**Background**

Shops that weld steel frames and vehicle parts in small batches can't find enough welders. They need a six-axis arc welding robot arm on its own stand, complete with wire supply, torch and a camera sensor that finds the seam. One arm serves a bench full of clamps, so anything that hangs off it gets caught. Buyers compare prices in the middle of the market, but won't accept a wandering seam.

**Goals**

- Reach at least 1.8 m from the vertical turning axis to the wrist centre.
- Carry 20 kg at the tool, with moments of 44, 44 and 22 N m about the fourth, fifth and sixth axes.
- Turn at least 300° on the stand, and tilt the torch at least 80° either way with the sensor fitted.
- Move each of the three main axes at 150°/s or more, and each wrist axis at 330°/s or more.
- Return to a taught point within 0.1 mm.
- Know its position after a power cut, without a homing run.

**Constraints**

- The torch is bought with a lead 38 mm thick, for 350 A at 35% duty. The lead must not catch on clamps.
- The arm carries a standard 300 mm, 15 kg wire spool (EN ISO 544) and a wire feeder. Wire and torch are live; the arm is earthed.
- Stand and arm with all equipment weigh no more than 400 kg, and stand on 750 by 500 mm of floor, anchored.
- Power is 200 V three-phase from an existing control cabinet.
- Indoor use, among spatter and grinding dust.
- ISO 10218-1 applies.
- 800 a year.

**Design reasoning**

**A thick lead and a small wrist**

The torch lead decides the layout. Led outside, a 38 mm lead bent at five times its thickness makes a bow 380 mm across above the forearm, and that bow sweeps the clamps. So I run it through the forearm and out through a hollow flange. The flange gets a 50 mm bore with a plastic guide of 46 mm inside, which leaves 4 mm round the lead.

That bore settles where the wrist motors go. Behind the elbow, they would need two nested tubes turning round the lead for the whole length of the forearm. I put the J5 and J6 motors inside the forearm instead, beside the lead's tunnel. They cost J3 little: 2 × 1.6 kg × 9.81 × 0.71 m = 22 N m.

The wrist hangs on one side of J5. A fork would be stiffer, but 44 N m across a roller circle of 68 mm is a couple of only 650 N, which one crossed-roller bearing can carry. The open side keeps the lead in reach.

For the reach I take 150 mm from J1 to J2, a lower arm of 790 mm, an elbow offset of 250 mm and a forearm of 1,040 mm. Stretched out, that is 150 + 790 + √(1,040² + 250²) = 2,010 mm.

**What each joint must turn**

I estimate the lower arm at 35 kg, the elbow with its feeder at 38 kg, the forearm at 21 kg and the wrist at 4 kg. The 20 kg tool sits 224 mm beyond J5, which is what 44 N m means. With the arm level:

- J2: (35 × 0.4 + 38 × 0.89 + 21 × 1.5 + 4 × 1.86 + 20 × 2.08) × 9.81 ≈ 1,260 N m. A 12 N m motor through a 156:1 cycloidal reducer at 80% gives 1,498 N m, which I rate at 1,490.
- J3: (38 × 0.1 + 21 × 0.7 + 4 × 1.07 + 20 × 1.29) × 9.81 ≈ 480 N m. 4.8 N m × 141 × 0.8 gives 540 N m.
- J1 lifts nothing but swings about 235 kg m². Its peak of 2,450 N m gives 10 rad/s², so it reaches 200°/s in a third of a second.
- J4: 1.4 N m × 68.2 × 0.7 = 67 N m against 44.
- J5 also takes J6's reaction and the wrist's own weight: 44 + 22 + 4 × 9.81 × 0.05 = 68 N m. Its hypoid set is rated at 70.
- J6: 1.27 N m × 48.9 × 0.7 = 43 N m against 22.

J1's cables have to pass through its centre, so the motor stands 115 mm off the axis and drives a hollow reducer through spur gears of 25 and 90 teeth. The order matters. The pair has 0.1 mm of backlash at a radius of 90 mm, or 1.1 mrad. On the output side that would be 2.5 mm at the tool. Ahead of the 36.75:1 reducer it is under 0.07 mm.

J4 to J6 use hypoid sets, because their ring gears can be hollow or lie flat beside the lead. I buy them as lapped pairs, and shims behind pinions and rings set the mesh. The J4 ring turns a steel hub in a crossed-roller bearing of 110 mm bore. The forearm's overhang puts about 350 N m on that joint, and I allow 900 N m at peak. Eight M6 screws on a 98 mm circle then see 4 × 900 / (8 × 0.098) = 4.6 kN each, about half their preload.

**Iron near the axis, aluminium beyond it**

At 800 a year the large links suit sand castings: a pattern is paid back, and hollow links come out whole. Die-casting tools for pieces this size would not pay. Every cast link therefore has draft and at least 3 mm of machining stock on its joint faces.

Base and turret are iron, since weight close to J1 costs little. The lower arm is aluminium A356. In iron, with the same walls, it would gain about 28 kg and take 110 N m of the 230 N m that J2 has to spare. It stands to one side of the load and is twisted by it, so an 8 mm wall behind the cable channel closes it to a box, cored through three 42 mm holes. At J2's peak of 3,700 N m its waist, 150 mm wide, sees about 12 MPa, so stiffness sets its size.

Hubs, rings, sleeves and flange are turned. Where a seal runs on steel, the track is hardened and ground, together with any bearing seat on the same piece. Most plates are laser-cut, and the stand is welded from sawn channel. The holes for the robot's foot are drilled after welding, so that distortion can't shift them.

Motors, cycloidal reducers, hypoid and mitre sets, bearings, seals, spool enclosure, feeder, torch and sensor are bought.

**Cables, live wire and stops**

The harness rises through J1 in loose strands that share the twist, hangs in a loop at the shoulder, runs up the lower arm under a cover and loops again at the elbow. The wrist motors' cable lies in a slack spiral round a pipe that guides the torch lead. J1 and J2 draw 12 / 0.66 = 18 A, on 4 mm² wires.

The feeder stands on a 12 mm laminate plate. A 20 mm laminate adapter carries the torch, with the earthed screw heads 7 mm below the torch mount's face and 4.7 mm from its spigot. A plastic bush leads the wire through the spool's roof.

Every motor has a spring-applied brake. J1 to J3 meet hard stops 2° beyond their travel: a steel dog on J1, rubber buffers on J2 and J3. Four cells keep the encoders' counts, and are changed with the controller on.

**Building it and getting back in**

The J1 reducer and cable tube go under the turret on the bench, then the base is screwed on from below. Motors, lower arm and elbow follow. Wrist and forearm are built on the bench, joined, and screwed to the J4 hub from behind. The harness goes in before the covers, and the welding equipment last. The motors of J1 to J4 sit under covers, but the shoulder's cover comes off only after the spool bracket. Those of J5 and J6 come out only once the wrist is off. The turret's eye lifts only base and turret; the whole robot hangs from four eyes in the base's foot.

**Against the brief**

- Reach: met, 2,010 mm.
- Payload and moments: met on rated torque by all but J5, where it isn't shown: 68 of 70 N m leaves 2 for errors in the estimated weight and for the torch lead's own stiffness, which is to be tested. If they take more, J5 needs a stronger motor and hypoid set.
- Turning: met as drawn, 340°. The buffer and stronger stop that J1 still needs will take some of that, and it has to be checked that they leave 300°.
- Torch tilt: the geometry meets it. With sensor and cable stay fitted, J5 has room for only about ±94° unless J6 stands between 0° and 30°, so the controller has yet to be set to hold it to ±90° while they are on; bare, it has ±140°. The lead bends hard near the ends, well under five times its thickness, as its guide begins 22 mm past J5. That radius has to be worked out against the maker's limit, and its life in bending and twist is to be tested.
- Speed: met for each axis alone, at 200, 175, 190, 430, 375 and 610°/s. J6 is geared through J5, so with J5 at 330°/s it has only 280°/s left in one direction. Whether that will do is still to be asked of the buyer; if not, J6's spur gears must go from 31:19 to 30:20 teeth, for 667°/s in all.
- Repeatability: to be tested.
- Position after a power cut: met by the backed-up encoders, as long as the cells are changed with the controller on.
- Lead clear of clamps: met for the torch lead, missed for the sensor's cable, which still hangs outside in a deep loop. The supply bundle and wire conduit bow out beside and behind the arm. Before release, the sensor's cable needs a spring retractor on the forearm to take up its loop at J5 and J6, and J6 a shorter travel while the sensor is fitted, or the taut cable winds round the wrist. The retractor's place and stroke and the travel left to J6 have to be worked out together; the cable's slack across J4 and the other two bows have to be tried among clamps.
- Spool and feeder: met, both carried.
- Insulation: provided as above; to be tested.
- Mass: met, at an estimated 340 kg.
- Floor: met, 658 by 420 mm. J2's peak swings an upright arm at about 20 rad/s², which pushes back on the shoulder with 128 kg m × 20 = 2.6 kN. The stand is then tilted by 3.7 + 2.6 × 0.975 = 6.2 kN m, and each of two anchors takes 6,200 / (2 × 0.38) = 8.2 kN. The plates have holes for M16 anchors, which have yet to be chosen for that pull in the buyer's floor.
- Supply: met, 200 V motors.
- Spatter and dust: gear rooms are sealed and motors covered, but the J3 motor's cover has an open vent, which needs a dust filter; to be tested.
- ISO 10218-1: missed as drawn, by J1's stop; the rest is to be assessed. J4 to J6 have no hard stops. J1 at full speed carries about 1.4 kJ into its dog. The M12 screw that the dog meets shears at 60 kN at most, so it would have to give 1,400 / 60,000 = 23 mm, which steel on steel can't. Before release, J1 needs a buffer and a stronger stop and dog, worked out for that energy and the motor's push, at the cost of some of the 40° that it turns beyond the brief. J2 brings ½ × 185 kg m² × (3.05 rad/s)² ≈ 0.9 kJ to a rubber buffer 44 mm thick; this one and J3's have to be worked out likewise. All three stops are then to be tested at full speed. The model below doesn't have the changes needed before release yet: it still has J1's steel dog and M12 screw without a buffer, and lacks the sensor cable's retractor, J6's shorter travel and the dust filter on the J3 motor's cover.
- Price: not costed.

The tool face is this wrist's own pattern, not one of ISO 9409-1, so other tools need an adapter.

design.py (build123d, millimetres) builds the pieces and their assembly, and ends with product, the parts list, where each made piece names the folder of its shop programs. Its other words: bodies: what moves as one, the first standing still; joins: how the copies of a body hold; joints: a tree, each at 0 in the pose drawn; holds_by: the pair that keeps a setting, or hand, or load; stops: copies that meet at the end of a range; couples: gears, screws, belts and cables; cables: drawn only; order: each copy with the way it comes from, and how far; show: about six seconds of the product at work; stands: false if it is held, hung or bolted down; mounted: what a wall, door or bench holds; yearly: how many are made in a year; spec: the ratings, loads, sizes and flows of such a product; drives: what moves each axis; tools: tool points with their payload; unit: two parts of one bought reducer or screw; harnesses: wires and cables with their ends, holds and runs, cut to length; tolerances: datums, sizes and fits that matter, by piece. Part 1 of 5:

FILE: design.py
"""Six-axis hollow-wrist arc welding robot, long arm, on its pedestal, with spool, feeder, torch and seam sensor."""

import math
from functools import cache

from build123d import *


# ---------------------------------------------------------------- places on a link
# Every link has its own frame: x forward, y to the robot's left, z up.
SIDES = {"+x": (1, 0, 0), "-x": (-1, 0, 0), "+y": (0, 1, 0), "-y": (0, -1, 0), "+z": (0, 0, 1), "-z": (0, 0, -1)}


def point(axis, level, u, v):
    """The point at that level along an axis; u and v are the two other coordinates, in the order x, y, z."""
    return Vector({"x": (level, u, v), "y": (u, level, v), "z": (u, v, level)}[axis[-1]])


def polar(radius, angle, centre=(0, 0)):
    return centre[0] + radius * math.cos(math.radians(angle)), centre[1] + radius * math.sin(math.radians(angle))


def bearing_of(a, b):
    """The angle at which b lies, seen from a."""
    return math.degrees(math.atan2(b[1] - a[1], b[0] - a[0]))


def swung(spot, angle, centre):
    """Where a spot (x, z) of a link lies in the link before it, at that angle of their joint."""
    return polar(math.hypot(*spot), bearing_of((0, 0), spot) - angle, centre)


def circle_of(radius, count, start=0, centre=(0, 0)):
    return [polar(radius, start + 360 * k / count, centre) for k in range(count)]


def place(side, level, spot=(0, 0), angle=0):
    """A place on a face that looks to that side: its z stands out of the face, and its x lies at the angle."""
    return Plane(point(side, level, *spot), x_dir=point(side, 0, *polar(1, angle)), z_dir=SIDES[side]).location


def on(side, level, spots):
    return [place(side, level, spot) for spot in spots]


def box(u0, u1, v0, v1, r=0):
    """Corners (u, v, radius) of a rectangle."""
    return [(u0, v0, r), (u1, v0, r), (u1, v1, r), (u0, v1, r)]


def bevelled(u0, u1, v0, v1, cut0, cut1, r=0):
    """Corners of a rectangle that is cut at 45 degrees by cut0 on its u0 side and by cut1 on its u1 side."""
    corners = [(u0 + cut0, v0), (u1 - cut1, v0), (u1, v0 + cut1), (u1, v1 - cut1), (u1 - cut1, v1), (u0 + cut0, v1), (u0, v1 - cut0), (u0, v0 + cut0)]
    return [(u, v, r) for u, v in corners]


def octagon(flats, r=0, centre=(0, 0)):
    return [(u, v, r) for u, v in circle_of(flats / 2 / math.cos(math.pi / 8), 8, -112.5, centre)]


# ---------------------------------------------------------------- axes
PEDESTAL_H = 450
J2_AT = (150, 525)
ARM_L, ELBOW_OFFSET, FOREARM_L, WRIST_L = 790, 250, 1040, 100
J3_AT, J4_AT, J5_AT = (0, ARM_L), (0, ELBOW_OFFSET), (FOREARM_L, 0)
POSE = {"J1": -2.5, "J2": -9, "J3": 33, "J4": -8, "J5": 19, "J6": 10}  # degrees from the zero marks
TRAVEL = {"J1": (-170, 170), "J2": (-100, 160), "J3": (-210, 76), "J4": (-200, 200), "J5": (-140, 140), "J6": (-270, 270)}
OVERRUN = 2  # J1, J2 and J3 meet their stops this far beyond each end of the travel
STOPS = {joint: (TRAVEL[joint][0] - OVERRUN, TRAVEL[joint][1] + OVERRUN) for joint in ("J1", "J2", "J3")}

BASE = Pos(0, 0, PEDESTAL_H) * Rot(0, 0, -90)
TURRET = BASE * Rot(0, 0, POSE["J1"])
ARM = TURRET * Pos(J2_AT[0], 0, J2_AT[1]) * Rot(0, POSE["J2"], 0)
ELBOW = ARM * Pos(0, 0, ARM_L) * Rot(0, POSE["J3"], 0)
FOREARM = ELBOW * Pos(0, 0, ELBOW_OFFSET) * Rot(POSE["J4"], 0, 0)
WRIST = FOREARM * Pos(FOREARM_L, 0, 0) * Rot(0, POSE["J5"], 0)
TOOL = WRIST * Pos(WRIST_L, 0, 0) * Rot(POSE["J6"], 0, 0)

# ---------------------------------------------------------------- shop standards
PITCH = {3: 0.5, 4: 0.7, 5: 0.8, 6: 1.0, 8: 1.25, 10: 1.5, 12: 1.75, 16: 2.0, 20: 1.5}
CLEARANCE = {3: 3.4, 4: 4.5, 5: 5.5, 6: 6.6, 8: 9, 10: 11, 12: 13.5, 16: 18}
COUNTERBORE = {3: 6.5, 4: 8.2, 5: 9.5, 6: 11.5, 8: 15, 10: 17.5, 12: 19.5, 16: 26}
HEAD = {3: (5.5, 2.5), 4: (7, 3), 5: (8.5, 4), 6: (10, 5), 8: (13, 6), 10: (16, 8), 12: (18, 10), 16: (24, 14)}  # ISO 4762: head, key
KEY = {9: (3, 1.4), 12: (4, 1.8), 19: (6, 2.8), 24: (8, 3.3)}  # DIN 6885: key width, depth in the hub
PLUG_PITCH, PLUG_L = {10: 1.0, 16: 1.5}, 8  # oil and grease ports have the fine threads of DIN 908
DOWEL_D, DOWEL_L = 5, 16
DOWEL_SLIP_D = DOWEL_D + 0.02  # a pair of dowels is pressed into one piece, and slides into holes of this size in the other
DOWEL_POSITION = 0.025  # the diameter of the zone that each hole of a pair lies in
STOCK = 3  # machining stock on castings
SEAT_STOCK = 2  # the same under the screw heads of cast covers
LEAD_IN = 0.5  # chamfer on seats, spigots and shaft ends
EDGE_BREAK = 0.3  # on the open edges of the links' milled faces, and of plates too long to tumble
SLIP = 0.04  # a spigot is this much under its bore
PRESS = 0.09  # a pressed tube is this much over its bore
LIGHT_PRESS = 0.01  # the same at a ball bearing's rings
CUP_PRESS = 0.04  # the same at a needle bearing's drawn cup, in aluminium
BEARING_SLIP = 0.02  # a small floating bearing is this much under its seat
HUB_PLAY = 0.025  # a keyed shaft or a pilot is this much under its gear's bore
NIP = 0.1  # a clamp ring bears on its bearing this much before it meets the housing
# Faces of gear rooms that have no O-ring are closed with liquid gasket, and screws that reach oil with thread sealant
SHIM_T = 0.5  # chosen at assembly: behind a pinion for its mounting distance, behind a ring gear for the backlash
END_GAP = 0.5  # a hub or journal ends this much short, so that its screws or nut bear on the bearing with any shim
STACK_NIP = 0.03  # a wrist pinion's outer rings are shimmed this much longer than their seat
GEAR_PILOT = 3  # a hub stands this far out of its bearing, into its ring gear
GRIND_STOCK = 0.2  # on a diameter
WASHERS = {5: (5.3, 10, 1), 6: (6.4, 12, 1.6), 8: (8.4, 16, 1.6), 10: (10.5, 20, 2), 12: (13, 24, 2.5), 16: (17, 30, 3)}  # ISO 7089: bore, outside, thickness

# ---------------------------------------------------------------- pedestal
PEDESTAL_X, PEDESTAL_Y = 180, 255  # half sizes
BEAM_H, LEG_W, CHANNEL_FLANGE, CHANNEL_T = 120, 140, 55, 6
FLOOR_PLATE = (420, 148, 10)  # goes between the jaws of a 150 mm vise
LEG_L = PEDESTAL_H - BEAM_H - FLOOR_PLATE[2]
CROSS_BEAM_L, SIDE_BEAM_L = 2 * (PEDESTAL_Y - CHANNEL_T), 2 * (PEDESTAL_X - CHANNEL_FLANGE)
LEG_EYE_Z = LEG_L - 58
DOUBLER_W, DOUBLER_T = 40, 12  # a bar welded under each flange that the robot is bolted to
PEDESTAL_EYE = place("+y", PEDESTAL_Y, (PEDESTAL_X - LEG_W / 2, LEG_EYE_Z - LEG_L - BEAM_H))
ANCHORS = [(x, -30) for x in (-170, 170)]  # outside the legs

# ---------------------------------------------------------------- base
FOOT, FOOT_T = 343, 22
FOOT_PITCH = 296
BASE_H, BASE_ROOF = 232, 205
PANEL_X, PANEL_T, TAB_T = -174, 4, 6
PANEL = box(-96, 96, 30, 192, 8)
PANEL_SPOTS = [(y, z) for y in (-85, 85) for z in (42, 111, 180)]
FOOT_SPOTS = [(x * FOOT_PITCH / 2, y * FOOT_PITCH / 2) for x in (-1, 1) for y in (-1, 1)]
FOOT_SCREWS = on("+z", FOOT_T - 2, FOOT_SPOTS)
FOOT_DOWELS, FOOT_DOWEL_D, FOOT_DOWEL_L = [(s * 145, s * 112) for s in (-1, 1)], 10, 32
PANEL_SCREWS = on("-x", PANEL_X - PANEL_T, PANEL_SPOTS)
SOCKETS = on("-x", PANEL_X - PANEL_T, [(-34, 80), (-28, 145)])  # power and brakes; encoders
SOCKET_PITCHES = (103, 83)  # housing sizes 16 B and 10 B
SOCKET_T = 4.5
SOCKET_THREADS = [at * Pos(s * pitch / 2, v) for at, pitch in zip(SOCKETS, SOCKET_PITCHES) for s in (-1, 1) for v in (-16, 16)]
BATTERY_BOX = place("-x", PANEL_X - PANEL_T, (52, 111))
BATTERY_SPOTS = [(0, -60), (0, 60)]
BASE_TOOLING = on("+z", FOOT_T, [(x, y) for x in (-158, 158) for y in (-122, 122)])  # clamping holes
# For transport the arm is folded to J2 = -30 and J3 = 70 degrees, and hangs in a four-leg sling from M12 eyes of 340 kg each in these threads
SLING_THREADS = on("+z", FOOT_T, [(x, y) for x in (-118, 118) for y in (-152, 152)])
EARTH_BOLT = place("-x", PANEL_X, (-60, 16))  # for the cell's earth lead
J1_STOP_R = 141
J1_STOP = place("+z", BASE_H - 4, (J1_STOP_R, 0))  # the head of this screw stops the turret's dog

# ---------------------------------------------------------------- motors and reducers
# frame, ends of flange, stator, brake and encoder behind the face, pilot, bolt circle, screw, shaft, shaft length
MOTORS = {
    "large": dict(frame=130, ends=(14, 150, 190, 225), pilot=110, circle=145, screw=8, shaft=24, reach=50),
    "medium": dict(frame=110, ends=(12, 100, 130, 158), pilot=95, circle=130, screw=8, shaft=19, reach=40),
    "roll": dict(frame=80, ends=(10, 86, 116, 140), pilot=70, circle=90, screw=5, shaft=9, reach=30),
    "small": dict(frame=60, ends=(10, 68, 93, 112), pilot=50, circle=70, screw=5, shaft=9, reach=30),
}
# case and its height, carrier and its face, (radius, count, screw) of both bolt circles, input gear
REDUCERS = {
    "J1": dict(case=260, height=68, carrier=200, face=76, case_bolts=(116, 8, 12), carrier_bolts=(82, 12, 12), gear=130),
    "J2": dict(case=238, height=60, carrier=180, face=84, case_bolts=(106, 12, 10), carrier_bolts=(70, 12, 12), gear=42),
    "J3": dict(case=183, height=48, carrier=130, face=64, case_bolts=(80, 12, 8), carrier_bolts=(50, 10, 10), gear=34),
}
REDUCER_PILOT = 6
INPUT_WEB = 12  # an input gear is drawn onto its motor's shaft by a centre screw through this web


def bolt_spots(joint, which, centre=(0, 0), turn=0):
    radius, count, _ = REDUCERS[joint][which]
    return circle_of(radius, count, turn + 180 / count, centre)


def motor_spots(size, centre=(0, 0), turn=0):
    return circle_of(MOTORS[size]["circle"] / 2, 4, turn + 45, centre)


# ---------------------------------------------------------------- turret
TABLE_Z, TABLE_TOP = 305, 360
TABLE = [(160, -100, 8), (160, 128, 10), (112, 191, 12), (-128, 191, 30), (-152, 120, 40), (-138, -55, 100), (-58, -136, 100), (52, -136, 60), (92, -100, 10)]
SHOULDER_FACE, SHOULDER_RIM = -76, 55
SHOULDER_BOSS = [(38, 312, 3), (160, 312, 3), (196, 392, 30), (277, 472, 110), (277, 578, 110), (203, 652, 110), (97, 652, 110), (23, 578, 110), (23, 470, 110), (38, 420, 60)]
SHOULDER_SHELL = [(42, 312, 3), (160, 312, 3), (202, 388, 30), (257, 478, 25), (257, 590, 18), (241, 607, 18), (66, 607, 18), (45, 586, 18), (44, 470, 110), (42, 420, 60)]
SEAM = [(SHOULDER_RIM, 700), (SHOULDER_RIM, 520), (122, 364), (122, 300)]  # between turret and cover, as (y, z)
J1_MODULE, J1_TEETH = 2, (25, 90)
J1_MOTOR_ANGLE = 120
J1_MOTOR_AT = polar(J1_MODULE * sum(J1_TEETH) / 2, J1_MOTOR_ANGLE)
J1_MOTOR_Z, J1_GEAR_Z, J1_BEARING_Z, J1_SEAL_Z = 362, 312, 331, 343
J1_CARRIER_Z = TABLE_Z - REDUCERS["J1"]["face"]
J2_CASE_Y, J2_MOTOR_Y = -40, 8
J1_REDUCER = place("-z", TABLE_Z, angle=J1_MOTOR_ANGLE)
J2_REDUCER = place("-y", J2_CASE_Y, J2_AT)
J1_MOTOR = place("-z", J1_MOTOR_Z, J1_MOTOR_AT, J1_MOTOR_ANGLE + 90)
J1_ROTOR = place("-z", J1_MOTOR_Z, J1_MOTOR_AT, J1_MOTOR_ANGLE + 180)
J1_SET_SCREW = place("+y", 20, (0, 22))  # in the hub of the pinion
J2_MOTOR = place("-y", J2_MOTOR_Y, J2_AT, -90)
J1_CASE_SCREWS = on("-z", TABLE_Z - 55, bolt_spots("J1", "case_bolts", turn=J1_MOTOR_ANGLE))
J1_CARRIER_SCREWS = on("-z", BASE_ROOF, bolt_spots("J1", "carrier_bolts", turn=J1_MOTOR_ANGLE))
J2_CASE_SCREWS = on("-y", J2_CASE_Y - 49, bolt_spots("J2", "case_bolts", J2_AT))
J1_MOTOR_SCREWS = on("+z", J1_MOTOR_Z + 14, motor_spots("large", J1_MOTOR_AT, J1_MOTOR_ANGLE))
J2_MOTOR_SCREWS = on("+y", J2_MOTOR_Y + 14, motor_spots("large", J2_AT))
CENTRE_GEAR = place("+z", J1_GEAR_Z, angle=J1_MOTOR_ANGLE + 180 / J1_TEETH[1])
CENTRE_GEAR_SPOTS, TUBE_SPOTS = circle_of(55, 6), circle_of(41, 4, 45)
TUBE_D, TUBE_L = 65, 128  # the cable tube, on whose upper end the J1 seal runs
TURRET_EYE = place("+z", 653, (150, -22), 120)  # lifts base and turret alone, 160 kg; the whole robot is slung from the base
DOG_FACE, DOG_T, DOG_W = -136, 15, 84
DOG_TIP = 2 * J1_STOP_R * math.sin(math.radians(STOPS["J1"][1])) - HEAD[12][0]
DOG_SCREWS = on("-x", DOG_FACE - DOG_T, [(y, 335) for y in (-20, 20)])
BUFFER_D, BUFFER_H, BUFFER_STUD, J2_BUFFER_AT = 50, 44, 18, (-24, 200)
BACK_STOP, FRONT_STOP = (swung(J2_BUFFER_AT, angle, J2_AT) for angle in STOPS["J2"])  # where the buffer lands
BACK_LUG, BACK_LUG_TOP = box(-62, -22, -100, -68, 6), BACK_STOP[1] - BUFFER_D / 2
FRONT_LUG, FRONT_LUG_FACE = box(-88, -53, TABLE_Z + 6, TABLE_TOP + 8, 4), FRONT_STOP[0] - BUFFER_D / 2
TURRET_PLUGS = [*on("+z", TABLE_TOP - 2, [polar(88, a) for a in (185, 215)]), place("+y", -2, polar(77, -90, J2_AT))]  # grease in and out
TURRET_TOOLING = on("+z", TABLE_TOP, [(100, 165), (-128, -48), (70, -105)])  # clamping holes
COVER_LUGS = [(238, 80, 530), (204, 116, 440)]  # face x, y, z
COVER_FRONT_SCREWS = [place("+x", x + 9, (y, z)) for x, y, z in COVER_LUGS]
TABLE_SIDE = 188
COVER_SIDE_SCREWS = on("+y", TABLE_SIDE + 7, [(-88, 342)])
SPOOL_X, SPOOL_Z = -10, 474
SPOOL_FOOT_SCREWS = on("+y", TABLE_SIDE + 6, [(x, 335) for x in (32, 72)])

# ---------------------------------------------------------------- shoulder motor cover
COVER_WALL = 4.5
FRONT_HOOD = [(45, 366, 12), (190, 366, 25), (257, 478, 25), (257, 607, 27), (45, 607, 27)]
FRONT_HOOD_ROWS = [(40, 0), (228, 3.5), (258, 34)]  # y, inset
REAR_HOOD_ROWS = [(40, -154, 92, 638), (178, -151, 89, 635), (222, -96, 86, 633), (252, -14, 80, 570)]  # y, x from, x to, top
COVER_TOP_SCREWS = [place("+z", top - SEAT_STOCK, (x, 66)) for x, top in ((12, 637.6), (155, 606.7))]  # close the threads for a cable clip
COVER_PAD_T = 6  # under their spot faces

# ---------------------------------------------------------------- lower arm
ARM_HUB_R, ARM_TOP_R, ARM_HALF = 127, 95, 75
ARM_SIDE = [(0, 0, ARM_HUB_R), (ARM_HALF + 300, 270, -300), (ARM_HALF + 300, 640, -300), (0, ARM_L, ARM_TOP_R), (-ARM_HALF - 300, 640, -300), (-ARM_HALF - 300, 270, -300)]
ARM_HUB_FACE, ARM_INNER, ARM_PARTING, ARM_OUTER = -102, -118, -127.5, -218
ARM_BACK = [(-182, -140, 0), (-182, 70, 80), (ARM_OUTER - 1, 190, 120), (ARM_OUTER - 1, 720, 100), (-188, 810, 60), (-182, 860, 30), (-150, 895, 0)]  # (y, z)
ARM_HOLES = on("+y", ARM_INNER, [(0, 262 + 170 * k) for k in range(3)])
ARM_COVER = box(-62, 62, 235, 620, 8)
ARM_COVER_T = 2
ARM_COVER_SPOTS = [(x, z) for x in (-55, 55) for z in (290, 445, 605)]
ARM_COVER_SCREWS = on("-y", ARM_OUTER + 1 - ARM_COVER_T, ARM_COVER_SPOTS)
ARM_FLOORS = (-150, -156)  # of the recesses that the carriers' screws sit in
J2_CARRIER_SCREWS = on("-y", ARM_FLOORS[0], bolt_spots("J2", "carrier_bolts"))
J3_CARRIER_SCREWS = on("-y", ARM_FLOORS[1], bolt_spots("J3", "carrier_bolts", J3_AT))
ARM_EARTH = place("-y", -184, (22, 320))
BUFFER_SEATS = on("+y", -108, [(s * J2_BUFFER_AT[0], J2_BUFFER_AT[1]) for s in (1, -1)])
ARM_CHANNEL = [(-74, 108, 16), (74, 108, 16), (46, 225, 200), (46, 692, 25), (-46, 692, 25), (-46, 225, 200)]
CHANNEL_FLOOR, ARM_WALL = -180, 8  # this wall closes the arm to a box, which is stiff in twist
ARM_HOLLOW = [(CHANNEL_FLOOR + ARM_WALL, 6), (CHANNEL_FLOOR + ARM_WALL + 4, 2), (ARM_PARTING - 5, 2), (ARM_PARTING - 1, 6)]  # y, inset
ARM_TOOLING = on("-y", CHANNEL_FLOOR, [(x, at.position.Z) for at in ARM_HOLES for x in (-12, 12)])  # clamping holes, which also drain the hollow
J3_BUFFER_AT = polar(120, sum(STOPS["J3"]) / 2 + 90)  # on the elbow; it lands on either side of a lug below the arm's head
J3_LANDING, J3_LUG_FOOT, J3_LUG_TOP = swung(J3_BUFFER_AT, STOPS["J3"][1], J3_AT), ARM_INNER + 3, -90
J3_LUG_SLOPE = bearing_of(J3_AT, J3_LANDING) + 90
J3_LUG_FLANK = [polar(along, J3_LUG_SLOPE + 90, polar(-BUFFER_D / 2, J3_LUG_SLOPE, J3_LANDING)) for along in (-16, 16)]
ARM_PLUGS = [place("-y", ARM_FLOORS[0]), place("-y", ARM_FLOORS[1], J3_AT)]  # grease

# ---------------------------------------------------------------- elbow
J3_CASE_Y, J3_MOTOR_Y = -68, -30
J3_REDUCER = place("-y", J3_CASE_Y)
J3_BUFFER = place("-y", J3_CASE_Y, J3_BUFFER_AT)
J3_MOTOR = place("-y", J3_MOTOR_Y, angle=-90)
J3_CASE_SCREWS = on("-y", J3_CASE_Y - 39, bolt_spots("J3", "case_bolts"))
J3_MOTOR_SCREWS = on("+y", J3_MOTOR_Y + 12, motor_spots("medium"))
J3_COVER = [(-30, -136, 20), (68, -136, 14), (86, -118, 14), (86, 60, 10), (62, 84, 10), (-44, 84, 10), (-68, 60, 10), (-68, -98, 20)]
J3_COVER_END = 162
J3_COVER_SCREWS = on("+y", J3_MOTOR_Y + 7, [(-80, 0), (97, -10)])
BARREL_BACK, BARREL_FRONT, BARREL_FLATS = 86, 210, 200
CLAMPING_WEB_X = 202  # a cast web holds the housing for its first set-up, and goes with the seal's bore
GEAR_CASE = [(BARREL_BACK, -66, 6), (165, -66, 15), (212, 22, 15), (212, 148, 15), (BARREL_BACK, 148, 6)]
GEAR_CASE_Z, GEAR_PLATE_T = 90, 10
J4_AXIS = place("+x", 0, J4_AT)
J4_BEARING_X, J4_BEARING_W, J4_BRIM_X, J4_CLAMP_T = 178, 15, 120, 10
J4_GEAR_X, J4_HUB_D = J4_BEARING_X - 13, 120  # under the ring gear's screws; under the seal
WRIST_MODULE, PINION_TEETH, WHEEL_TEETH, J4_WHEEL_TEETH = 1, 19, 31, 81
J4_PINION_AT = (146, 30)  # 30 mm hypoid offset
J4_MOTOR_AT = polar(WRIST_MODULE * (PINION_TEETH + J4_WHEEL_TEETH) / 2, 90, J4_PINION_AT)
J4_MOTOR = place("+z", GEAR_CASE_Z - GEAR_PLATE_T, J4_MOTOR_AT)
J4_ROTOR = J4_MOTOR * Rot(0, 0, -90)
J4_PINION_Z = 118  # underside of its bearings
J4_PINION_SPAN, J4_CUP_SET_BACK = 32, 1.75  # over the cones of its two 30202 bearings; each cup begins this much further in
J4_PINION = place("+z", J4_PINION_Z, J4_PINION_AT, 90 + 180 / J4_WHEEL_TEETH)
J4_RETAINER = place("+z", J4_PINION_Z - 4, J4_PINION_AT)
J4_CLAMP_SPOTS, J4_RETAINER_SPOTS = circle_of(80, 12), circle_of(24, 3)
J4_CLAMP_THREADS, J4_CLAMP_DEPTH = on("-x", J4_BEARING_X, [(y, z + ELBOW_OFFSET) for y, z in J4_CLAMP_SPOTS]), 17
J4_THROUGH_SPOTS, J4_GEAR_SPOTS = circle_of(49, 8, 22.5), circle_of(49, 4)
J4_MOTOR_SCREWS = on("+z", GEAR_CASE_Z - 5.5, motor_spots("roll", J4_MOTOR_AT))
GEAR_PLATE_SCREWS = on("-z", GEAR_CASE_Z - GEAR_PLATE_T, [(96, 4), (196, 6), (204, 62), (204, 112), (146, 139), (93.5, 80)])
GEAR_PLATE_DOWELS = [(94, 26), (203, 134)]
J4_COVER = box(98, 195, 31, 130, 8)
J4_COVER_END = -72
J4_FIN, J4_FIN_Z = box(185.5, 194, -19, 36, 1.5), (-63, 50)  # guards the J3 motor's leads
J4_COVER_SCREWS = on("-z", GEAR_CASE_Z - GEAR_PLATE_T - 6, [(112, 139), (182, 139), (92, 54)])
J4_LUG_ROOT = 1  # beyond this distance from the wall, the lugs are milled for the screw heads
J4_PLUGS = on("+x", 196, [(J4_MOTOR_AT[1], z) for z in (6, -48)])  # power and brake; encoder
REAR_COVER_T = 4
REAR_COVER_SPOTS = circle_of(99, 8, 22.5)
WRIST_SOCKET, WRIST_CONNECTOR_L = place("+y", 74, (104, ELBOW_OFFSET - 77)), 34
ELBOW_PLUGS = [place("+z", ELBOW_OFFSET + 103, (150, 0)), place("+y", 96, (150, ELBOW_OFFSET - 22))]  # oil
J3_PLUG, J4_DRAIN = place("-z", -93, (0, -49)), place("-z", GEAR_CASE_Z - GEAR_PLATE_T, (130, 8))
TOP_PAD_HOLES = on("+z", ELBOW_OFFSET + 103, [(x, y) for x in (104, 168) for y in (-26, 26)])
SHELF_Z, FEEDER_PLATE_T = 112, 12  # the feeder is insulated from the arm
FEEDER_PLATE_SPOTS = [(x, y) for x in (-32, 48) for y in (-50, -14)]
FEEDER_SPOTS = [(x, y) for x in (-170, -90) for y in (40, 100)]
FEEDER_SLIDE = 10  # each way in its slots, to set the torch lead's slack

# ---------------------------------------------------------------- forearm
SPACER_X, HUB_END, FOREARM_X, MOUTH_X, FOREARM_END, BEAM_X = 212, 218, 347, 800, 887, 890
FOREARM_SIDE, FOREARM_HALF, BAY_FACE, BAY_FLOOR, TUNNEL_SIDE = -110, 54, -94, -29.5, -25.5
FOREARM_ROWS = [  # x, y from, y to, half height, corner cut on the right and on the left, corner radius
    (FOREARM_X - STOCK, -64, 64, 64, 37, 37, 40),
    (400, -64, 64, 64, 37, 37, 40),
    (440, -66, 63, 61, 35, 36, 36),
    (512, FOREARM_SIDE, 62, FOREARM_HALF, 15, 32, 14),
    (700, FOREARM_SIDE, 58, FOREARM_HALF, 15, 30, 10),
    (MOUTH_X, FOREARM_SIDE, 50, FOREARM_HALF, 15, 26, 8),
    (FOREARM_END + STOCK, FOREARM_SIDE, 50, FOREARM_HALF, 15, 26, 8),
]
SPACER_SCREWS = on("-x", FOREARM_X - 38, [polar(55, a) for a in range(-135, 180, 45)])
SPACER_DOWELS = [polar(55, a) for a in (-112.5, 67.5)]
PIPE_D, PIPE_X, PIPE_SEAT = 54, 78, 20
SPACER_R, SLEEVE_SCREW_X = 74, 224
SLEEVE_D, SLEEVE_END = 86, 230
SLEEVE_SCREW_HOLES = [Rot(a, 0, 0) * place("+y", SPACER_R, (SLEEVE_SCREW_X, 0)) for a in (11.25, 33.75)]
SLEEVE_SCREWS = [at * Pos(0, 0, (SLEEVE_D - 1) / 2 + 16 - SPACER_R) for at in SLEEVE_SCREW_HOLES]
SPUR_CENTRES = WRIST_MODULE * (PINION_TEETH + WHEEL_TEETH) / 2
J5_PINION_AT, J6_PINION_AT = (-86, 19), (-88, -16)  # (y, z)
SHAFT_AT = polar(SPUR_CENTRES, 16, J5_PINION_AT)
J5_MOTOR_AT, J6_MOTOR_AT = polar(SPUR_CENTRES, -90, SHAFT_AT), polar(SPUR_CENTRES, 0, J6_PINION_AT)
J5_MOTOR_X, J6_MOTOR_X, GEAR_FLOOR_X = 680, 856, 867
J5_MOTOR = place("+x", J5_MOTOR_X, J5_MOTOR_AT)
J6_MOTOR = place("+x", J6_MOTOR_X, J6_MOTOR_AT)
J5_ROTOR = place("+x", J5_MOTOR_X, J5_MOTOR_AT, bearing_of(J5_MOTOR_AT, SHAFT_AT))
J6_ROTOR = place("+x", J6_MOTOR_X, J6_MOTOR_AT, bearing_of(J6_MOTOR_AT, J6_PINION_AT))
SHAFT_TURN = bearing_of(SHAFT_AT, J5_MOTOR_AT) + 180 / WHEEL_TEETH
DRIVE_SHAFT = place("+x", J5_MOTOR_X + 16, SHAFT_AT, SHAFT_TURN)
DRIVE_SHAFT_L = J6_MOTOR_X - J5_MOTOR_X + 14
SHAFT_LAG = (bearing_of(SHAFT_AT, J5_PINION_AT) - SHAFT_TURN) * PINION_TEETH / WHEEL_TEETH
J5_PINION = place("+x", BEAM_X, J5_PINION_AT, bearing_of(J5_PINION_AT, SHAFT_AT) + 180 / WHEEL_TEETH + SHAFT_LAG)
J6_PINION = place("+x", BEAM_X, J6_PINION_AT, bearing_of(J6_PINION_AT, J6_MOTOR_AT) + 180 / WHEEL_TEETH)
# Both bearings are pressed onto the drive shaft on the bench. The rear one locates it; the front one slides into the forearm from the motor bay
SHAFT_BEARING_SEAT, SHAFT_SLIDING_SEAT = 19 - LIGHT_PRESS, 19 + BEARING_SLIP
PINION_SPAN, NEEDLE_END = 30, 102  # along a wrist pinion: over its two thrust bearings, and to the front of its needle bearing
BAY = [(535, -47.5, 12), (J6_MOTOR_X + 2, -47.5, 3), (J6_MOTOR_X + 2, 47.5, 3), (535, 47.5, 12)]  # for the wrist motors, as (x, z)
J5_CASE_TOP = 46
J5_CASE = box(-93, -32, -29.5, J5_CASE_TOP, 5)
J5_CASE_T, J5_LID_T = 32, 10
J5_CASE_SCREWS = on("+z", 51, [(J5_MOTOR_X + 7, y) for y in (-74, -50)])
J5_CASE_DOWELS = [(J5_MOTOR_X + 7, -62), (J5_MOTOR_X + 17, -84)]
J5_LID_DOWELS = circle_of(24, 2, 0, J5_MOTOR_AT)
J6_SEAT, J6_SEAT_RELIEF = (-42.5, 36), 16  # the pad under all four of the motor's screws, and the cutter's run-out below it
J5_MOTOR_SCREWS = on("+x", J5_MOTOR_X + J5_CASE_T + J5_LID_T, motor_spots("small", J5_MOTOR_AT))
J6_MOTOR_SCREWS = on("+x", J6_MOTOR_X + 5, motor_spots("small", J6_MOTOR_AT))
SIDE_COVER_ENDS = (516, 866.5)
SIDE_COVER_SCREWS = on("-y", BAY_FACE - 10, [(x, s * z) for x, z in ((526, 26), (625, 38.5), (860.5, 31)) for s in (-1, 1)])
BEAM_SCREWS = on("+x", BEAM_X + 10, [(y, z) for y in (-52, -74) for z in (-44.5, 44.5)])
GUIDE_HOLES = on("+y", TUNNEL_SIDE, [(836, z) for z in (-34, 34)])  # for a cable guide
BEAM_DOWELS = [(-102, 2), (-38, 30)]
BEAM_END = bevelled(FOREARM_SIDE, TUNNEL_SIDE, -FOREARM_HALF, FOREARM_HALF, 15, 3, 2)

# ---------------------------------------------------------------- wrist
BEAM_INNER, BEAM_PARTING, BEAM_OUTER, WRIST_FLATS = -54, -78, -100, 108  # the gear case keeps its full width over both ring gears
J5_AXIS = place("-y", 0, J5_AT)  # its z runs outward along J5 from the forearm's axis
SWING_AXIS = place("-y", 0)
ROLL_AXIS = place("+x", 0)
HOUSING_FACE, J5_BEARING_Y, J6_BEARING_X = 47, 62, 78
J5_CLAMP_SPOTS, J5_GEAR_SPOTS = circle_of(42.5, 6, 30), circle_of(25, 12)
J5_HUB_D, J5_HUB_T, J5_GEAR_Y, FLANGE_D = 65, 6, J5_BEARING_Y + 16.5, 75
CROSS_BEARINGS, CROSS_NUT_Y = (45, 72), 98  # along the cross shaft: the backs of its two cones, and the seat of its nut
CROSS_PLACES = [place("+z", CROSS_BEARINGS[0]), place("-z", CROSS_BEARINGS[1])]
CUP_SEAT, CUP_LAND = 37, (CROSS_BEARINGS[0] + 12, CROSS_BEARINGS[1] - 12)  # in the J5 hub
J5_HUB_ENDS = HOUSING_FACE - 2, J5_BEARING_Y + 8 + GEAR_PILOT
GEAR_ROOM, GEAR_COVER_T, GEAR_COVER_BACK, GEAR_COVER_POCKET = 96, 17, 64, 4
GEAR_COVER_SPOTS = [*circle_of(52.5, 8, -112.5)[:6], (-57, 1.5)]  # the last lies between the pinions
SIGHT_GLASS_AT, DRAIN_AT = (6, 24), (0, -26)
HOUSING_CIRCLE, HOUSING_SEAT = 48.5, -29
HOUSING_SPOTS = [polar(HOUSING_CIRCLE, 75 + 42 * k) for k in range(6)]
HUB_SPOTS, HUB_DOWELS = ([polar(HOUSING_CIRCLE, s * a) for s in (-1, 1)] for a in (36, 54))  # on the tool's side
HUB_DOWEL_DEPTH = DOWEL_L + 0.5 - J5_HUB_T
J6_CLAMP_SPOTS, J6_GEAR_SPOTS = circle_of(48, 6, 30), circle_of(30.5, 6)
TOOL_SPOTS, TOOL_DOWEL = circle_of(31, 6, 30), polar(31, 105)
TOOL_PILOT, TOOL_DOWEL_DEPTH = 2, 7  # the flange's rim centres the tool
WRIST_BORE = 50

# ---------------------------------------------------------------- welding equipment
SENSOR_PLATE_T, ADAPTER_D, ADAPTER_T, STAY_T = 8, 90, 20, 6
SENSOR_X, ADAPTER_X, STAY_X = SENSOR_PLATE_T - TOOL_PILOT, SENSOR_PLATE_T - 2 * TOOL_PILOT, -TOOL_PILOT - STAY_T
ADAPTER_GRIP, INSERT_L = 9, 8  # the earthed screw heads lie 7 mm below the torch mount
MOUNT_X = ADAPTER_X + ADAPTER_T
MOUNT_SPOTS, MOUNT_DOWEL = circle_of(39, 4, 45), polar(35, 0)
NECK_X, NECK_BEND_X, NECK_R, NECK_ANGLE = 196, 360, 60, 42
LASER_ANGLE, CAMERA_AT = 36, (94, -30)
SENSOR_SPOTS = [polar(68, a) for a in (-48, -64, -100)]
STAY_END = polar(212, -70)
POST, POST_Y, POST_Z, POST_TOP = 50, 310, 296, 672
SPOOL = place("+y", POST_Y + POST / 2, (SPOOL_X, SPOOL_Z))
WIRE_OUTLET = place("+z", POST_TOP + 4, (SPOOL_X, 442))
OUTLET_SPOTS = circle_of(24, 2, 90)
LID_OPEN = 120
LID = Pos(20, 30, 353) * Rot(90 - LID_OPEN, 0, 0)
VALVE = place("+y", J3_COVER_END + 1, (42, 0))
VALVE_PORTS = [place("-x", -30, (0, 17)), Pos(22, 8, 92)]  # in, out
VALVE_SCREWS = [VALVE * Pos(0, v, 4) for v in (-38, 38)]

# ---------------------------------------------------------------- zero marks: drilled dots that stand in line at each axis's zero
# The turret's mark for J1 is the notch in its dog, and the flange's for J6 is its dowel.
MARK_D, MARK_DEPTH = 3, 1.5
ZERO_MARKS = {
    "Base": [place("+z", BASE_H - 2, (DOG_FACE - 3, 0))],
    "Turret": [place("+x", J2_AT[0] + ARM_HUB_R, (SHOULDER_FACE + 8, J2_AT[1]))],
    "Lower arm": [place("+x", 132.3, (ARM_HUB_FACE - 7, 0)), place("-x", -ARM_TOP_R, (ARM_PARTING - 2, ARM_L))],
    "Elbow housing": [place("-x", -ARM_TOP_R, (J3_CASE_Y + 5, 0)), place("-y", 2 - BARREL_FLATS / 2, (180, ELBOW_OFFSET))],
    "Forearm spacer": [place("-y", -SPACER_R, (SPACER_X + 6, 0))],
    "Wrist beam": [place("+z", WRIST_FLATS / 2 - 0.4, (FOREARM_L, BEAM_INNER - 5))],
    "Wrist housing": [place("+z", WRIST_FLATS / 2, (0, 4 - HOUSING_FACE))],
    "J6 clamp ring": [Rot(0, 0, bearing_of((0, 0), TOOL_DOWEL)) * place("+x", 53, (0, 5))],
}

# ---------------------------------------------------------------- cable clips: the screw's place, with x toward the ring
BASE_CLIP = place("+z", 58, (-70, -30), 90)
EARTH_SCREW = BASE_CLIP * Pos(-4, 25)
MAST_CLIP = place("+y", J2_MOTOR_Y, (44, 500), 180)
TABLE_CLIP = place("+z", TABLE_TOP + 2, (22, -118), 180)
ARM_CLIPS = [place("-y", -192, (-23, 205), 0), place("-y", ARM_OUTER + 1, (-19, 704), 0)]
ELBOW_CLIP = place("-z", GEAR_CASE_Z - GEAR_PLATE_T, (152, -19), 0)
BUNDLE_CLIPS = [place("-y", ARM_OUTER + 1 - ARM_COVER_T, (55, z), 0) for z in (245, 575)]
SENSOR_CLIPS = [place("+y", 96, (150, ELBOW_OFFSET + 36), 180), place("+z", FOREARM_HALF, (736, -28), 180), place("+y", 57, (690, 0))]  # elbow, forearm
TRUNK_D, LOOP_D, HARNESS_D, WRIST_CABLE_D, SENSOR_CABLE_D, BUNDLE_D = 20, 24, 15, 10.5, 10, 36  # the sleeves lie tight on the bundles


# ================================================================ features that many pieces share
def outline(axis, level, runs):
    """A face from (start, middle, end) arcs, or single corners, joined by straight lines."""
    runs = [[point(axis, level, *p) for p in run] for run in runs]
    edges = []
    for run, after in zip(runs, runs[1:] + runs[:1]):
        if len(run) == 3:
            edges.append(Edge.make_three_point_arc(*run))
        edges.append(Edge.make_line(run[-1], after[0]))
    return Face(Wire(edges))


def section(axis, level, corners, inset=0):
    """A face across an axis through corners (u, v, radius), counter-clockwise, drawn in by inset."""
    runs = []
    for before, corner, after in zip(corners[-1:] + corners[:-1], corners, corners[1:] + corners[:1]):
        way_in = bearing_of(before, corner)
        turn = (bearing_of(corner, after) - way_in + 180) % 360 - 180
        half, hand = math.radians(turn / 2), math.copysign(1, turn)
        tip = polar(inset / math.cos(half), way_in + turn / 2 + 90, corner)
        if len(corner) == 2 or not corner[2]:
            runs.append([tip])
            continue
        r = max(corner[2] - hand * inset, corner[2] / 2)
        centre = polar(r / math.cos(half), way_in + turn / 2 + 90 * hand, tip)
        runs.append([polar(r, way_in - 90 * hand + turn * k, centre) for k in (0, 0.5, 1)])
    return outline(axis, level, runs)


def belted(axis, level, circles, inset=0):
    """A face bounded by tangents round circles (u, v, radius); a negative radius is a hollow curve."""
    circles = [(u, v, r - inset) for u, v, r in circles]
    ways = [bearing_of(a, b) + math.degrees(math.asin((a[2] - b[2]) / math.dist(a[:2], b[:2]))) for a, b in zip(circles, circles[1:] + circles[:1])]
    runs = []
    for (u, v, r), way_in, way_out in zip(circles, ways[-1:] + ways[:-1], ways):
        turn = (way_out - way_in) % math.copysign(360, r)
        runs.append([polar(r, way_in - 90 + turn * k, (u, v)) for k in (0, 0.5, 1)])
    return outline(axis, level, runs)


def prism(axis, start, end, corners, mode=Mode.ADD):
    extrude(section(axis, start, corners), end - start, dir=SIDES["+" + axis], mode=mode)


def tapered(axis, corners, rows, mode=Mode.ADD):
    """A drafted body: the outline at each (level, inset) of the rows."""
    loft([section(axis, level, corners, inset) for level, inset in rows], ruled=True, mode=mode)


def turned(profile, at=Location(), mode=Mode.ADD):
    """Revolves corners (radius, z) about the z of a place."""
    revolve(at * section("y", 0, profile), Axis(at), mode=mode)


def stepped(outside, inside=(), edge=LEAD_IN):
    """The profile of a turned piece from (diameter, z from, z to) steps, with a chamfer on each outer corner."""
    corners = [(d / 2, z) for d, *ends in outside for z in ends]
    corners += [(d / 2, z) for d, *ends in inside for z in ends][::-1] or [(0, outside[-1][2]), (0, outside[0][1])]
    profile = []
    for before, corner, after in zip(corners[-1:] + corners[:-1], corners, corners[1:] + corners[:1]):
        outer = (bearing_of(corner, after) - bearing_of(before, corner)) % 360 < 180
        if edge and outer and corner[0] and min(math.dist(before, corner), math.dist(corner, after)) > 2.5 * edge:
            profile += [polar(edge, bearing_of(corner, before), corner), polar(edge, bearing_of(corner, after), corner)]
        else:
            profile.append(corner)
    return profile


def bore(places, d, depth, start=0, mode=Mode.SUBTRACT):
    """A flat-bottomed round cut at each place, from start to depth below it."""
    with Locations(*[at * Pos(0, 0, -start) for at in places]):
        Cylinder(d / 2, depth - start, align=(Align.CENTER, Align.CENTER, Align.MAX), mode=mode)


def boss(places, d, depth, start=0):
    bore(places, d, depth, start, Mode.ADD)


def seats(at, *steps):
    """Coaxial bores (diameter, depth below the place), each narrower than the last, with a lead-in at each mouth."""
    profile, top = [(0, 20), (steps[0][0] / 2 + LEAD_IN, 20)], 0
    for d, depth in steps:
        profile += [(d / 2 + LEAD_IN, -top), (d / 2, -top - LEAD_IN), (d / 2, -depth)]
        top = depth
    turned(profile + [(0, -top)], at, Mode.SUBTRACT)


def o_ring_seat(pilot, cord=3):
    """The step round a pilot that squeezes its O-ring by 20%, and is filled to three quarters."""
    return round(pilot + 2.7 * cord, 1), 0.8 * cord


def o_ring_at(cord=3):
    return Pos(0, 0, 0.4 * cord)


def on_washers(places, size):
    return [at * Pos(0, 0, WASHERS[size][2]) for at in places]


def tapped(places, size, depth, grip=0):
    """Tapped holes that begin grip below the screws' heads; the tap drill runs two pitches further."""
    top, core = -grip + 0.5, (size - PITCH[size]) / 2
    end = -grip - depth
    profile = section("y", 0, [(0, top), (size / 2, top), (size / 2, end), (core, end), (core, end - 2 * PITCH[size]), (0, end - 2 * PITCH[size])])
    with Locations(*places):
        add(Solid.revolve(profile, 360, Axis.Z), mode=Mode.SUBTRACT)


def ports(places, depth):
    """Oil or grease ways with a thread for a plug."""
    bore(places, 10, 14)
    bore(places, 10 - PLUG_PITCH[10], depth)


def screw_holes(places, size, grip, sunk=0):
    """Clearance holes under the screws' heads, with a counterbore that reaches sunk above them."""
    bore(places, CLEARANCE[size], grip)
    if sunk:
        bore(places, COUNTERBORE[size], 0, -sunk)


def countersunk(places, size, grip):
    with Locations(*places):
        CounterSinkHole(CLEARANCE[size] / 2, 1.12 * size, grip, 90)


def zero_marks(piece):
    for at in ZERO_MARKS[piece]:
        turned([(0, -MARK_DEPTH), (MARK_D / 2, 0.3 * MARK_D - MARK_DEPTH), (MARK_D / 2, 1), (0, 1)], at, Mode.SUBTRACT)


def edges_at(part, axis, level):
    """The edges that lie wholly at one level."""
    k = "xyz".index(axis)
    return [e for e in part.edges() if all(abs(tuple(e @ t)[k] - level) < 0.01 for t in (0, 0.4, 1))]


def teeth(module, count, start, end):
    """Cuts a blank down to involute spur teeth, 20 degrees, one of them centred on x."""
    pitch_r = module * count / 2
    base_r, root_r, tip_r = pitch_r * math.cos(math.radians(20)), pitch_r - 1.25 * module, pitch_r + 1.1 * module

    def half_angle(r):
        involute = lambda a: math.tan(a) - a
        thickness = (math.pi / 2 - BACKLASH) * module
        return math.degrees(thickness / 2 / pitch_r + involute(math.radians(20)) - involute(math.acos(min(base_r / r, 1))))

    foot_r = max(base_r, root_r)
    radii, edges = [foot_r, (foot_r + tip_r) / 2, tip_r], []
    for k in range(count):
        a, step = 360 * k / count, 360 / count
        up, down = ([polar(r, a + s * half_angle(r)) for r in radii] for s in (-1, 1))
        roots = [polar(root_r, a - half_angle(root_r)), polar(root_r, a + half_angle(root_r))]
        edges += [Edge.make_three_point_arc(*up), Edge.make_three_point_arc(up[-1], polar(tip_r, a), down[-1]), Edge.make_three_point_arc(*down)]
        edges.append(Edge.make_three_point_arc(roots[1], polar(root_r, a + step / 2), polar(root_r, a + step - half_angle(root_r))))
        if foot_r > root_r:
            edges += [Edge.make_line(roots[0], up[0]), Edge.make_line(down[0], roots[1])]
    extrude(Pos(0, 0, start) * Face(Wire.make_circle(tip_r + module), [Wire(edges)]), end - start, dir=(0, 0, 1), mode=Mode.SUBTRACT)


def keyway(shaft, start, end):
    width, depth = KEY[shaft]
    prism("z", start, end, box(0, shaft / 2 + depth, -width / 2, width / 2), Mode.SUBTRACT)


def fitted_key(shaft, start, end):
    """The key that a bought shaft comes with."""
    width, depth = KEY[shaft]
    prism("z", start, end, box(0, shaft / 2 + depth - 0.2, -width / 2 + 0.01, width / 2 - 0.01))


def channel(width, length):
    """Channel steel along z, its back on y = 0 and its flanges toward +y."""
    prism("z", 0, length, box(-width / 2, width / 2, 0, CHANNEL_FLANGE))
    prism("z", 0, length, box(-width / 2 + CHANNEL_T, width / 2 - CHANNEL_T, CHANNEL_T, CHANNEL_FLANGE), Mode.SUBTRACT)


def skim(side, level, corners, depth=12):
    """Mills a face: takes off what stands beyond the level, inside the outline."""
    prism(side[1], level, level + (depth if side[0] == "+" else -depth), corners, Mode.SUBTRACT)


BACKLASH = 0.025  # of the module, on each gear
ALL_OVER = box(-1200, 1200, -1200, 1200)

# ================================================================ castings
@cache
def base_casting():
    with BuildPart() as part:
        tapered("z", box(-FOOT / 2, FOOT / 2, -FOOT / 2, FOOT / 2, 20), [(-STOCK, 0), (FOOT_T, 0.8)])
        fillet(edges_at(part, "z", FOOT_T), 3)
        turned([(0, 10), (167.4, 10), (167.4, FOOT_T - 0.2), (164.2, FOOT_T + 0.3, 3), (151, BASE_H - 2, 10), (126, BASE_H - 2), (124, BASE_H + STOCK), (0, BASE_H + STOCK)])
        tapered("z", box(PANEL_X - 5.5, -60, -106, 106, 12), [(-STOCK, 0), (198, 3.6), (204, 10)])  # connector box
        turned([(0, -5), (153, -5), (139, BASE_ROOF + 2, 12), (99, BASE_ROOF + 2), (96, BASE_ROOF - STOCK), (0, BASE_ROOF - STOCK)], mode=Mode.SUBTRACT)
        bore([place("+z", 240)], 124, 50)
        turned([(0, -32), (10, -32, 4), (13, -12), (0, -12)], Pos(-4, 0) * J1_STOP)  # boss under the stop screw
        prism("x", -200, -100, box(-76, 76, 44, 178, 10), Mode.SUBTRACT)  # window behind the panel
    return part.part


@cache
def make_base():
    with BuildPart() as part:
        add(base_casting())
        skim("-z", 0, ALL_OVER)
        skim("+z", BASE_H, ALL_OVER)
        skim("-x", PANEL_X, ALL_OVER)
        seats(place("+z", BASE_H), (REDUCERS["J1"]["carrier"], BASE_H - J1_CARRIER_Z), (130, 35))
        bore([place("-z", BASE_ROOF)], 200, 0, -6)  # back face for the carrier's screws
        screw_holes(J1_CARRIER_SCREWS, 12, 30)
        screw_holes(FOOT_SCREWS, 16, 25, 5)
        screw_holes(BASE_TOOLING, 6, FOOT_T)
        bore(SLING_THREADS, 12, FOOT_T)
        tapped(PANEL_SCREWS, 5, 12, PANEL_T)
        tapped([J1_STOP], 12, 19)
        bore(on("-z", 0, FOOT_DOWELS), FOOT_DOWEL_D, FOOT_DOWEL_L - CHANNEL_T - DOUBLER_T + 1)
        tapped([EARTH_BOLT], 8, 18)
        bore([J1_STOP], COUNTERBORE[12], 0, -5)
        zero_marks("Base")
    return part.part


@cache
def turret_casting():
    with BuildPart() as part:
        rows = [(SHOULDER_FACE - STOCK, SHOULDER_BOSS, 2), (SHOULDER_FACE + 4, SHOULDER_BOSS, 0), (-36, SHOULDER_BOSS, 0.8), (SHOULDER_RIM, SHOULDER_SHELL, 0), (120, SHOULDER_SHELL, 1.3)]
        loft([section("y", *row) for row in rows], ruled=True)
        prism("x", -50, 300, [*[(y, z, 40 if z == 520 else 0) for y, z in SEAM], (200, 300), (200, 700)], Mode.SUBTRACT)
        tapered("y", [(-20, 350, 0), (164, 350, 8), (245, 482, 14), (245, 596, 16), (-20, 596, 0)], [(0, 0), (130, -1)], Mode.SUBTRACT)  # motor pocket
        tapered("z", TABLE, [(TABLE_Z + 2, 1), (TABLE_TOP, 0)])
        fillet(edges_at(part, "z", TABLE_Z + 2), 3)
        tapered("x", FRONT_LUG, [(138, -2), (FRONT_LUG_FACE + STOCK, 0)])
        tapered("z", BACK_LUG, [(TABLE_TOP - 5, -2), (BACK_LUG_TOP + STOCK, 0)])
        boss([place("-z", TABLE_Z - STOCK)], 262, 10)
        prism("z", TABLE_TOP - 5, J1_MOTOR_Z + STOCK, [(*p, 24) for p in circle_of(92, 4, J1_MOTOR_ANGLE + 45, J1_MOTOR_AT)])
        prism("y", -2, J2_MOTOR_Y + STOCK, [(*p, 14) for p in circle_of(86, 4, 45, J2_AT)])
        boss([MAST_CLIP, TABLE_CLIP], 22, 12, -STOCK)
        tapered("y", box(135, 165, 632, 657, 5), [(SHOULDER_FACE + 4, 0), (-7, 1.3)])  # pad for the lifting eye
        for x, y, z in COVER_LUGS:
            prism("y", -2, y + 11, box(x - 16, x + STOCK, z - 12, z + 12, 3))
        prism("y", -58, 1, [(58, TABLE_TOP, 8), (158, TABLE_TOP, 8), (170, 392, 8), (58, 412, 8)], Mode.SUBTRACT)  # cored out
        bore([place("-z", TABLE_Z)], 194, 22, -10)
        bore([J2_REDUCER], 232, -STOCK, -50)
        bore([J2_REDUCER], 168, 26, -10)
        bore([J2_REDUCER], 96, 60)
    return part.part


@cache
def make_turret():
    pilot, sunk, (groove, groove_depth) = MOTORS["large"]["pilot"], J2_CASE_Y - SHOULDER_FACE, o_ring_seat(REDUCERS["J2"]["carrier"])
    with BuildPart() as part:
        add(turret_casting())
        skim("-z", TABLE_Z, ALL_OVER)
        bore([place("-y", SHOULDER_FACE, J2_AT)], 290, 0, -6)
        skim("-y", SHOULDER_FACE, box(10, 260, TABLE_TOP + 20, 500), 6)
        seats(place("-z", TABLE_Z), o_ring_seat(200), (200, 25), (100 + SLIP, J1_BEARING_Z + 10 - TABLE_Z), (93, J1_SEAL_Z - TABLE_Z), (85, J1_SEAL_Z + 10 - TABLE_Z), (68, 60))
        skim("+z", J1_MOTOR_Z, [(*p, 24) for p in circle_of(93, 4, J1_MOTOR_ANGLE + 45, J1_MOTOR_AT)])
        seats(place("+z", J1_MOTOR_Z, J1_MOTOR_AT), o_ring_seat(pilot), (pilot, 8), (58, 52))
        seats(place("-y", SHOULDER_FACE, J2_AT), (REDUCERS["J2"]["case"] + 1, sunk), (groove, sunk + groove_depth), (REDUCERS["J2"]["carrier"], sunk + REDUCER_PILOT + 1))
        skim("+y", J2_MOTOR_Y, [(*p, 14) for p in circle_of(91, 4, 45, J2_AT)])
        bore([place("+y", J2_MOTOR_Y, J2_AT)], *o_ring_seat(pilot))
        seats(place("+y", J2_MOTOR_Y - groove_depth, J2_AT), (pilot, 24 - groove_depth))
        tapped(J1_CASE_SCREWS, 12, 24, 55)
        tapped(J2_CASE_SCREWS, 10, 20, 49)
        tapped(J1_MOTOR_SCREWS + J2_MOTOR_SCREWS, 8, 14, 14)
        bore([TURRET_EYE], 26, 0, -6)
        tapped([TURRET_EYE], 10, 21)
        extrude(section("x", FRONT_LUG_FACE, FRONT_LUG, -2), STOCK + 1, dir=SIDES["+x"], mode=Mode.SUBTRACT)
        extrude(section("z", BACK_LUG_TOP, BACK_LUG, -2), STOCK + 1, dir=SIDES["+z"], mode=Mode.SUBTRACT)
        prism("z", TABLE_Z, TABLE_TOP + 1, box(DOG_FACE - 30, DOG_FACE, -DOG_W - 10, DOG_W / 2 + 10, 10), Mode.SUBTRACT)  # seat of the stop dog
        tapped(DOG_SCREWS, 12, 23, DOG_T)
        zero_marks("Turret")
        bore([MAST_CLIP], 24, 0, -6)
        bore([TABLE_CLIP, *TURRET_PLUGS], 24, 0, -4)
        tapped([MAST_CLIP, TABLE_CLIP], 6, 12)
        ports(TURRET_PLUGS, 32)
        for x, y, z in COVER_LUGS:
            skim("+x", x, box(y - 12, y + 14, z - 14, z + 14), STOCK + 1)
        tapped(COVER_FRONT_SCREWS, 6, 10, 9)
        skim("+y", TABLE_SIDE, ALL_OVER)
        screw_holes(TURRET_TOOLING, 6, 60)
        tapped(COVER_SIDE_SCREWS, 6, 12, 7)
        tapped(SPOOL_FOOT_SCREWS, 12, 24, 6)
    return part.part


@cache
def front_hood(wall):
    """The part of the shoulder cover over the J2 motor; with a wall, the room inside it."""
    with BuildPart() as part:
        (y0, inset0), (y1, inset1), (y2, inset2) = FRONT_HOOD_ROWS
        tapered("y", FRONT_HOOD, [(y0 - wall, inset0 + wall), (y1 - wall / 2, inset1 + wall), (y2 - wall, inset2 + wall / 2)])
        fillet(edges_at(part, "y", y1 - wall / 2) + edges_at(part, "y", y2 - wall), 10 - wall)
    return part.part


@cache
def rear_hood(wall):
    """The taller part over the J1 motor; its room is open below."""
    with BuildPart() as part:
        backs = (wall, wall / 3, wall * 2 / 3, wall)
        rows = [(y - back, [(x0 + wall, 372 - 6 * wall, 0), (x1 - wall, 372 - 6 * wall, 0), (x1 - wall, top - wall, 24 - wall), (x0 + wall, top - wall, 24 - wall)]) for (y, x0, x1, top), back in zip(REAR_HOOD_ROWS, backs)]
        loft([section("y", *row) for row in rows], ruled=True)
    return part.part


@cache
def shoulder_cover_casting():
    with BuildPart() as part:
        add([front_hood(0), rear_hood(0)])
        add([front_hood(COVER_WALL), rear_hood(COVER_WALL)], mode=Mode.SUBTRACT)
        for (x, y, z), lean in zip(COVER_LUGS, (0, 6)):
            prism("y", y - 11, y + 11, [(x, z - 10), (x + 16 + lean, z - 10), (x + 16 + lean * 2.8, z + 10), (x, z + 10)])
        for at in COVER_TOP_SCREWS:
            x, y, z = at.position
            tapered("z", box(x - 9, x + 9, SHOULDER_RIM - 9, y + 9, 6), [(z - COVER_PAD_T, 2), (z - 1, 0)])
        prism("x", -200, 300, [(0, 700), (0, 300), *[(y + 1.5, z, 40 if z == 520 else 0) for y, z in SEAM[::-1]]], Mode.SUBTRACT)
        foot = COVER_SIDE_SCREWS[0].position.Y + SEAT_STOCK
        prism("x", -100, -76, [(TABLE_SIDE, 330), (foot, 330), (foot, 364), (222, 374), (222, 382), (TABLE_SIDE, 382)])  # foot
    return part.part


@cache
def make_shoulder_cover():
    """It sits on three cast pads, from which its holes are located."""
    with BuildPart() as part:
        add(shoulder_cover_casting())
        screw_holes(COVER_FRONT_SCREWS, 6, 10, 30)
        screw_holes(COVER_SIDE_SCREWS, 6, 8, SEAT_STOCK + 1)
        bore(COVER_TOP_SCREWS, COUNTERBORE[5], 0, -SEAT_STOCK - 1)  # spot faces
        bore(COVER_TOP_SCREWS, 5, 8)
    return part.part
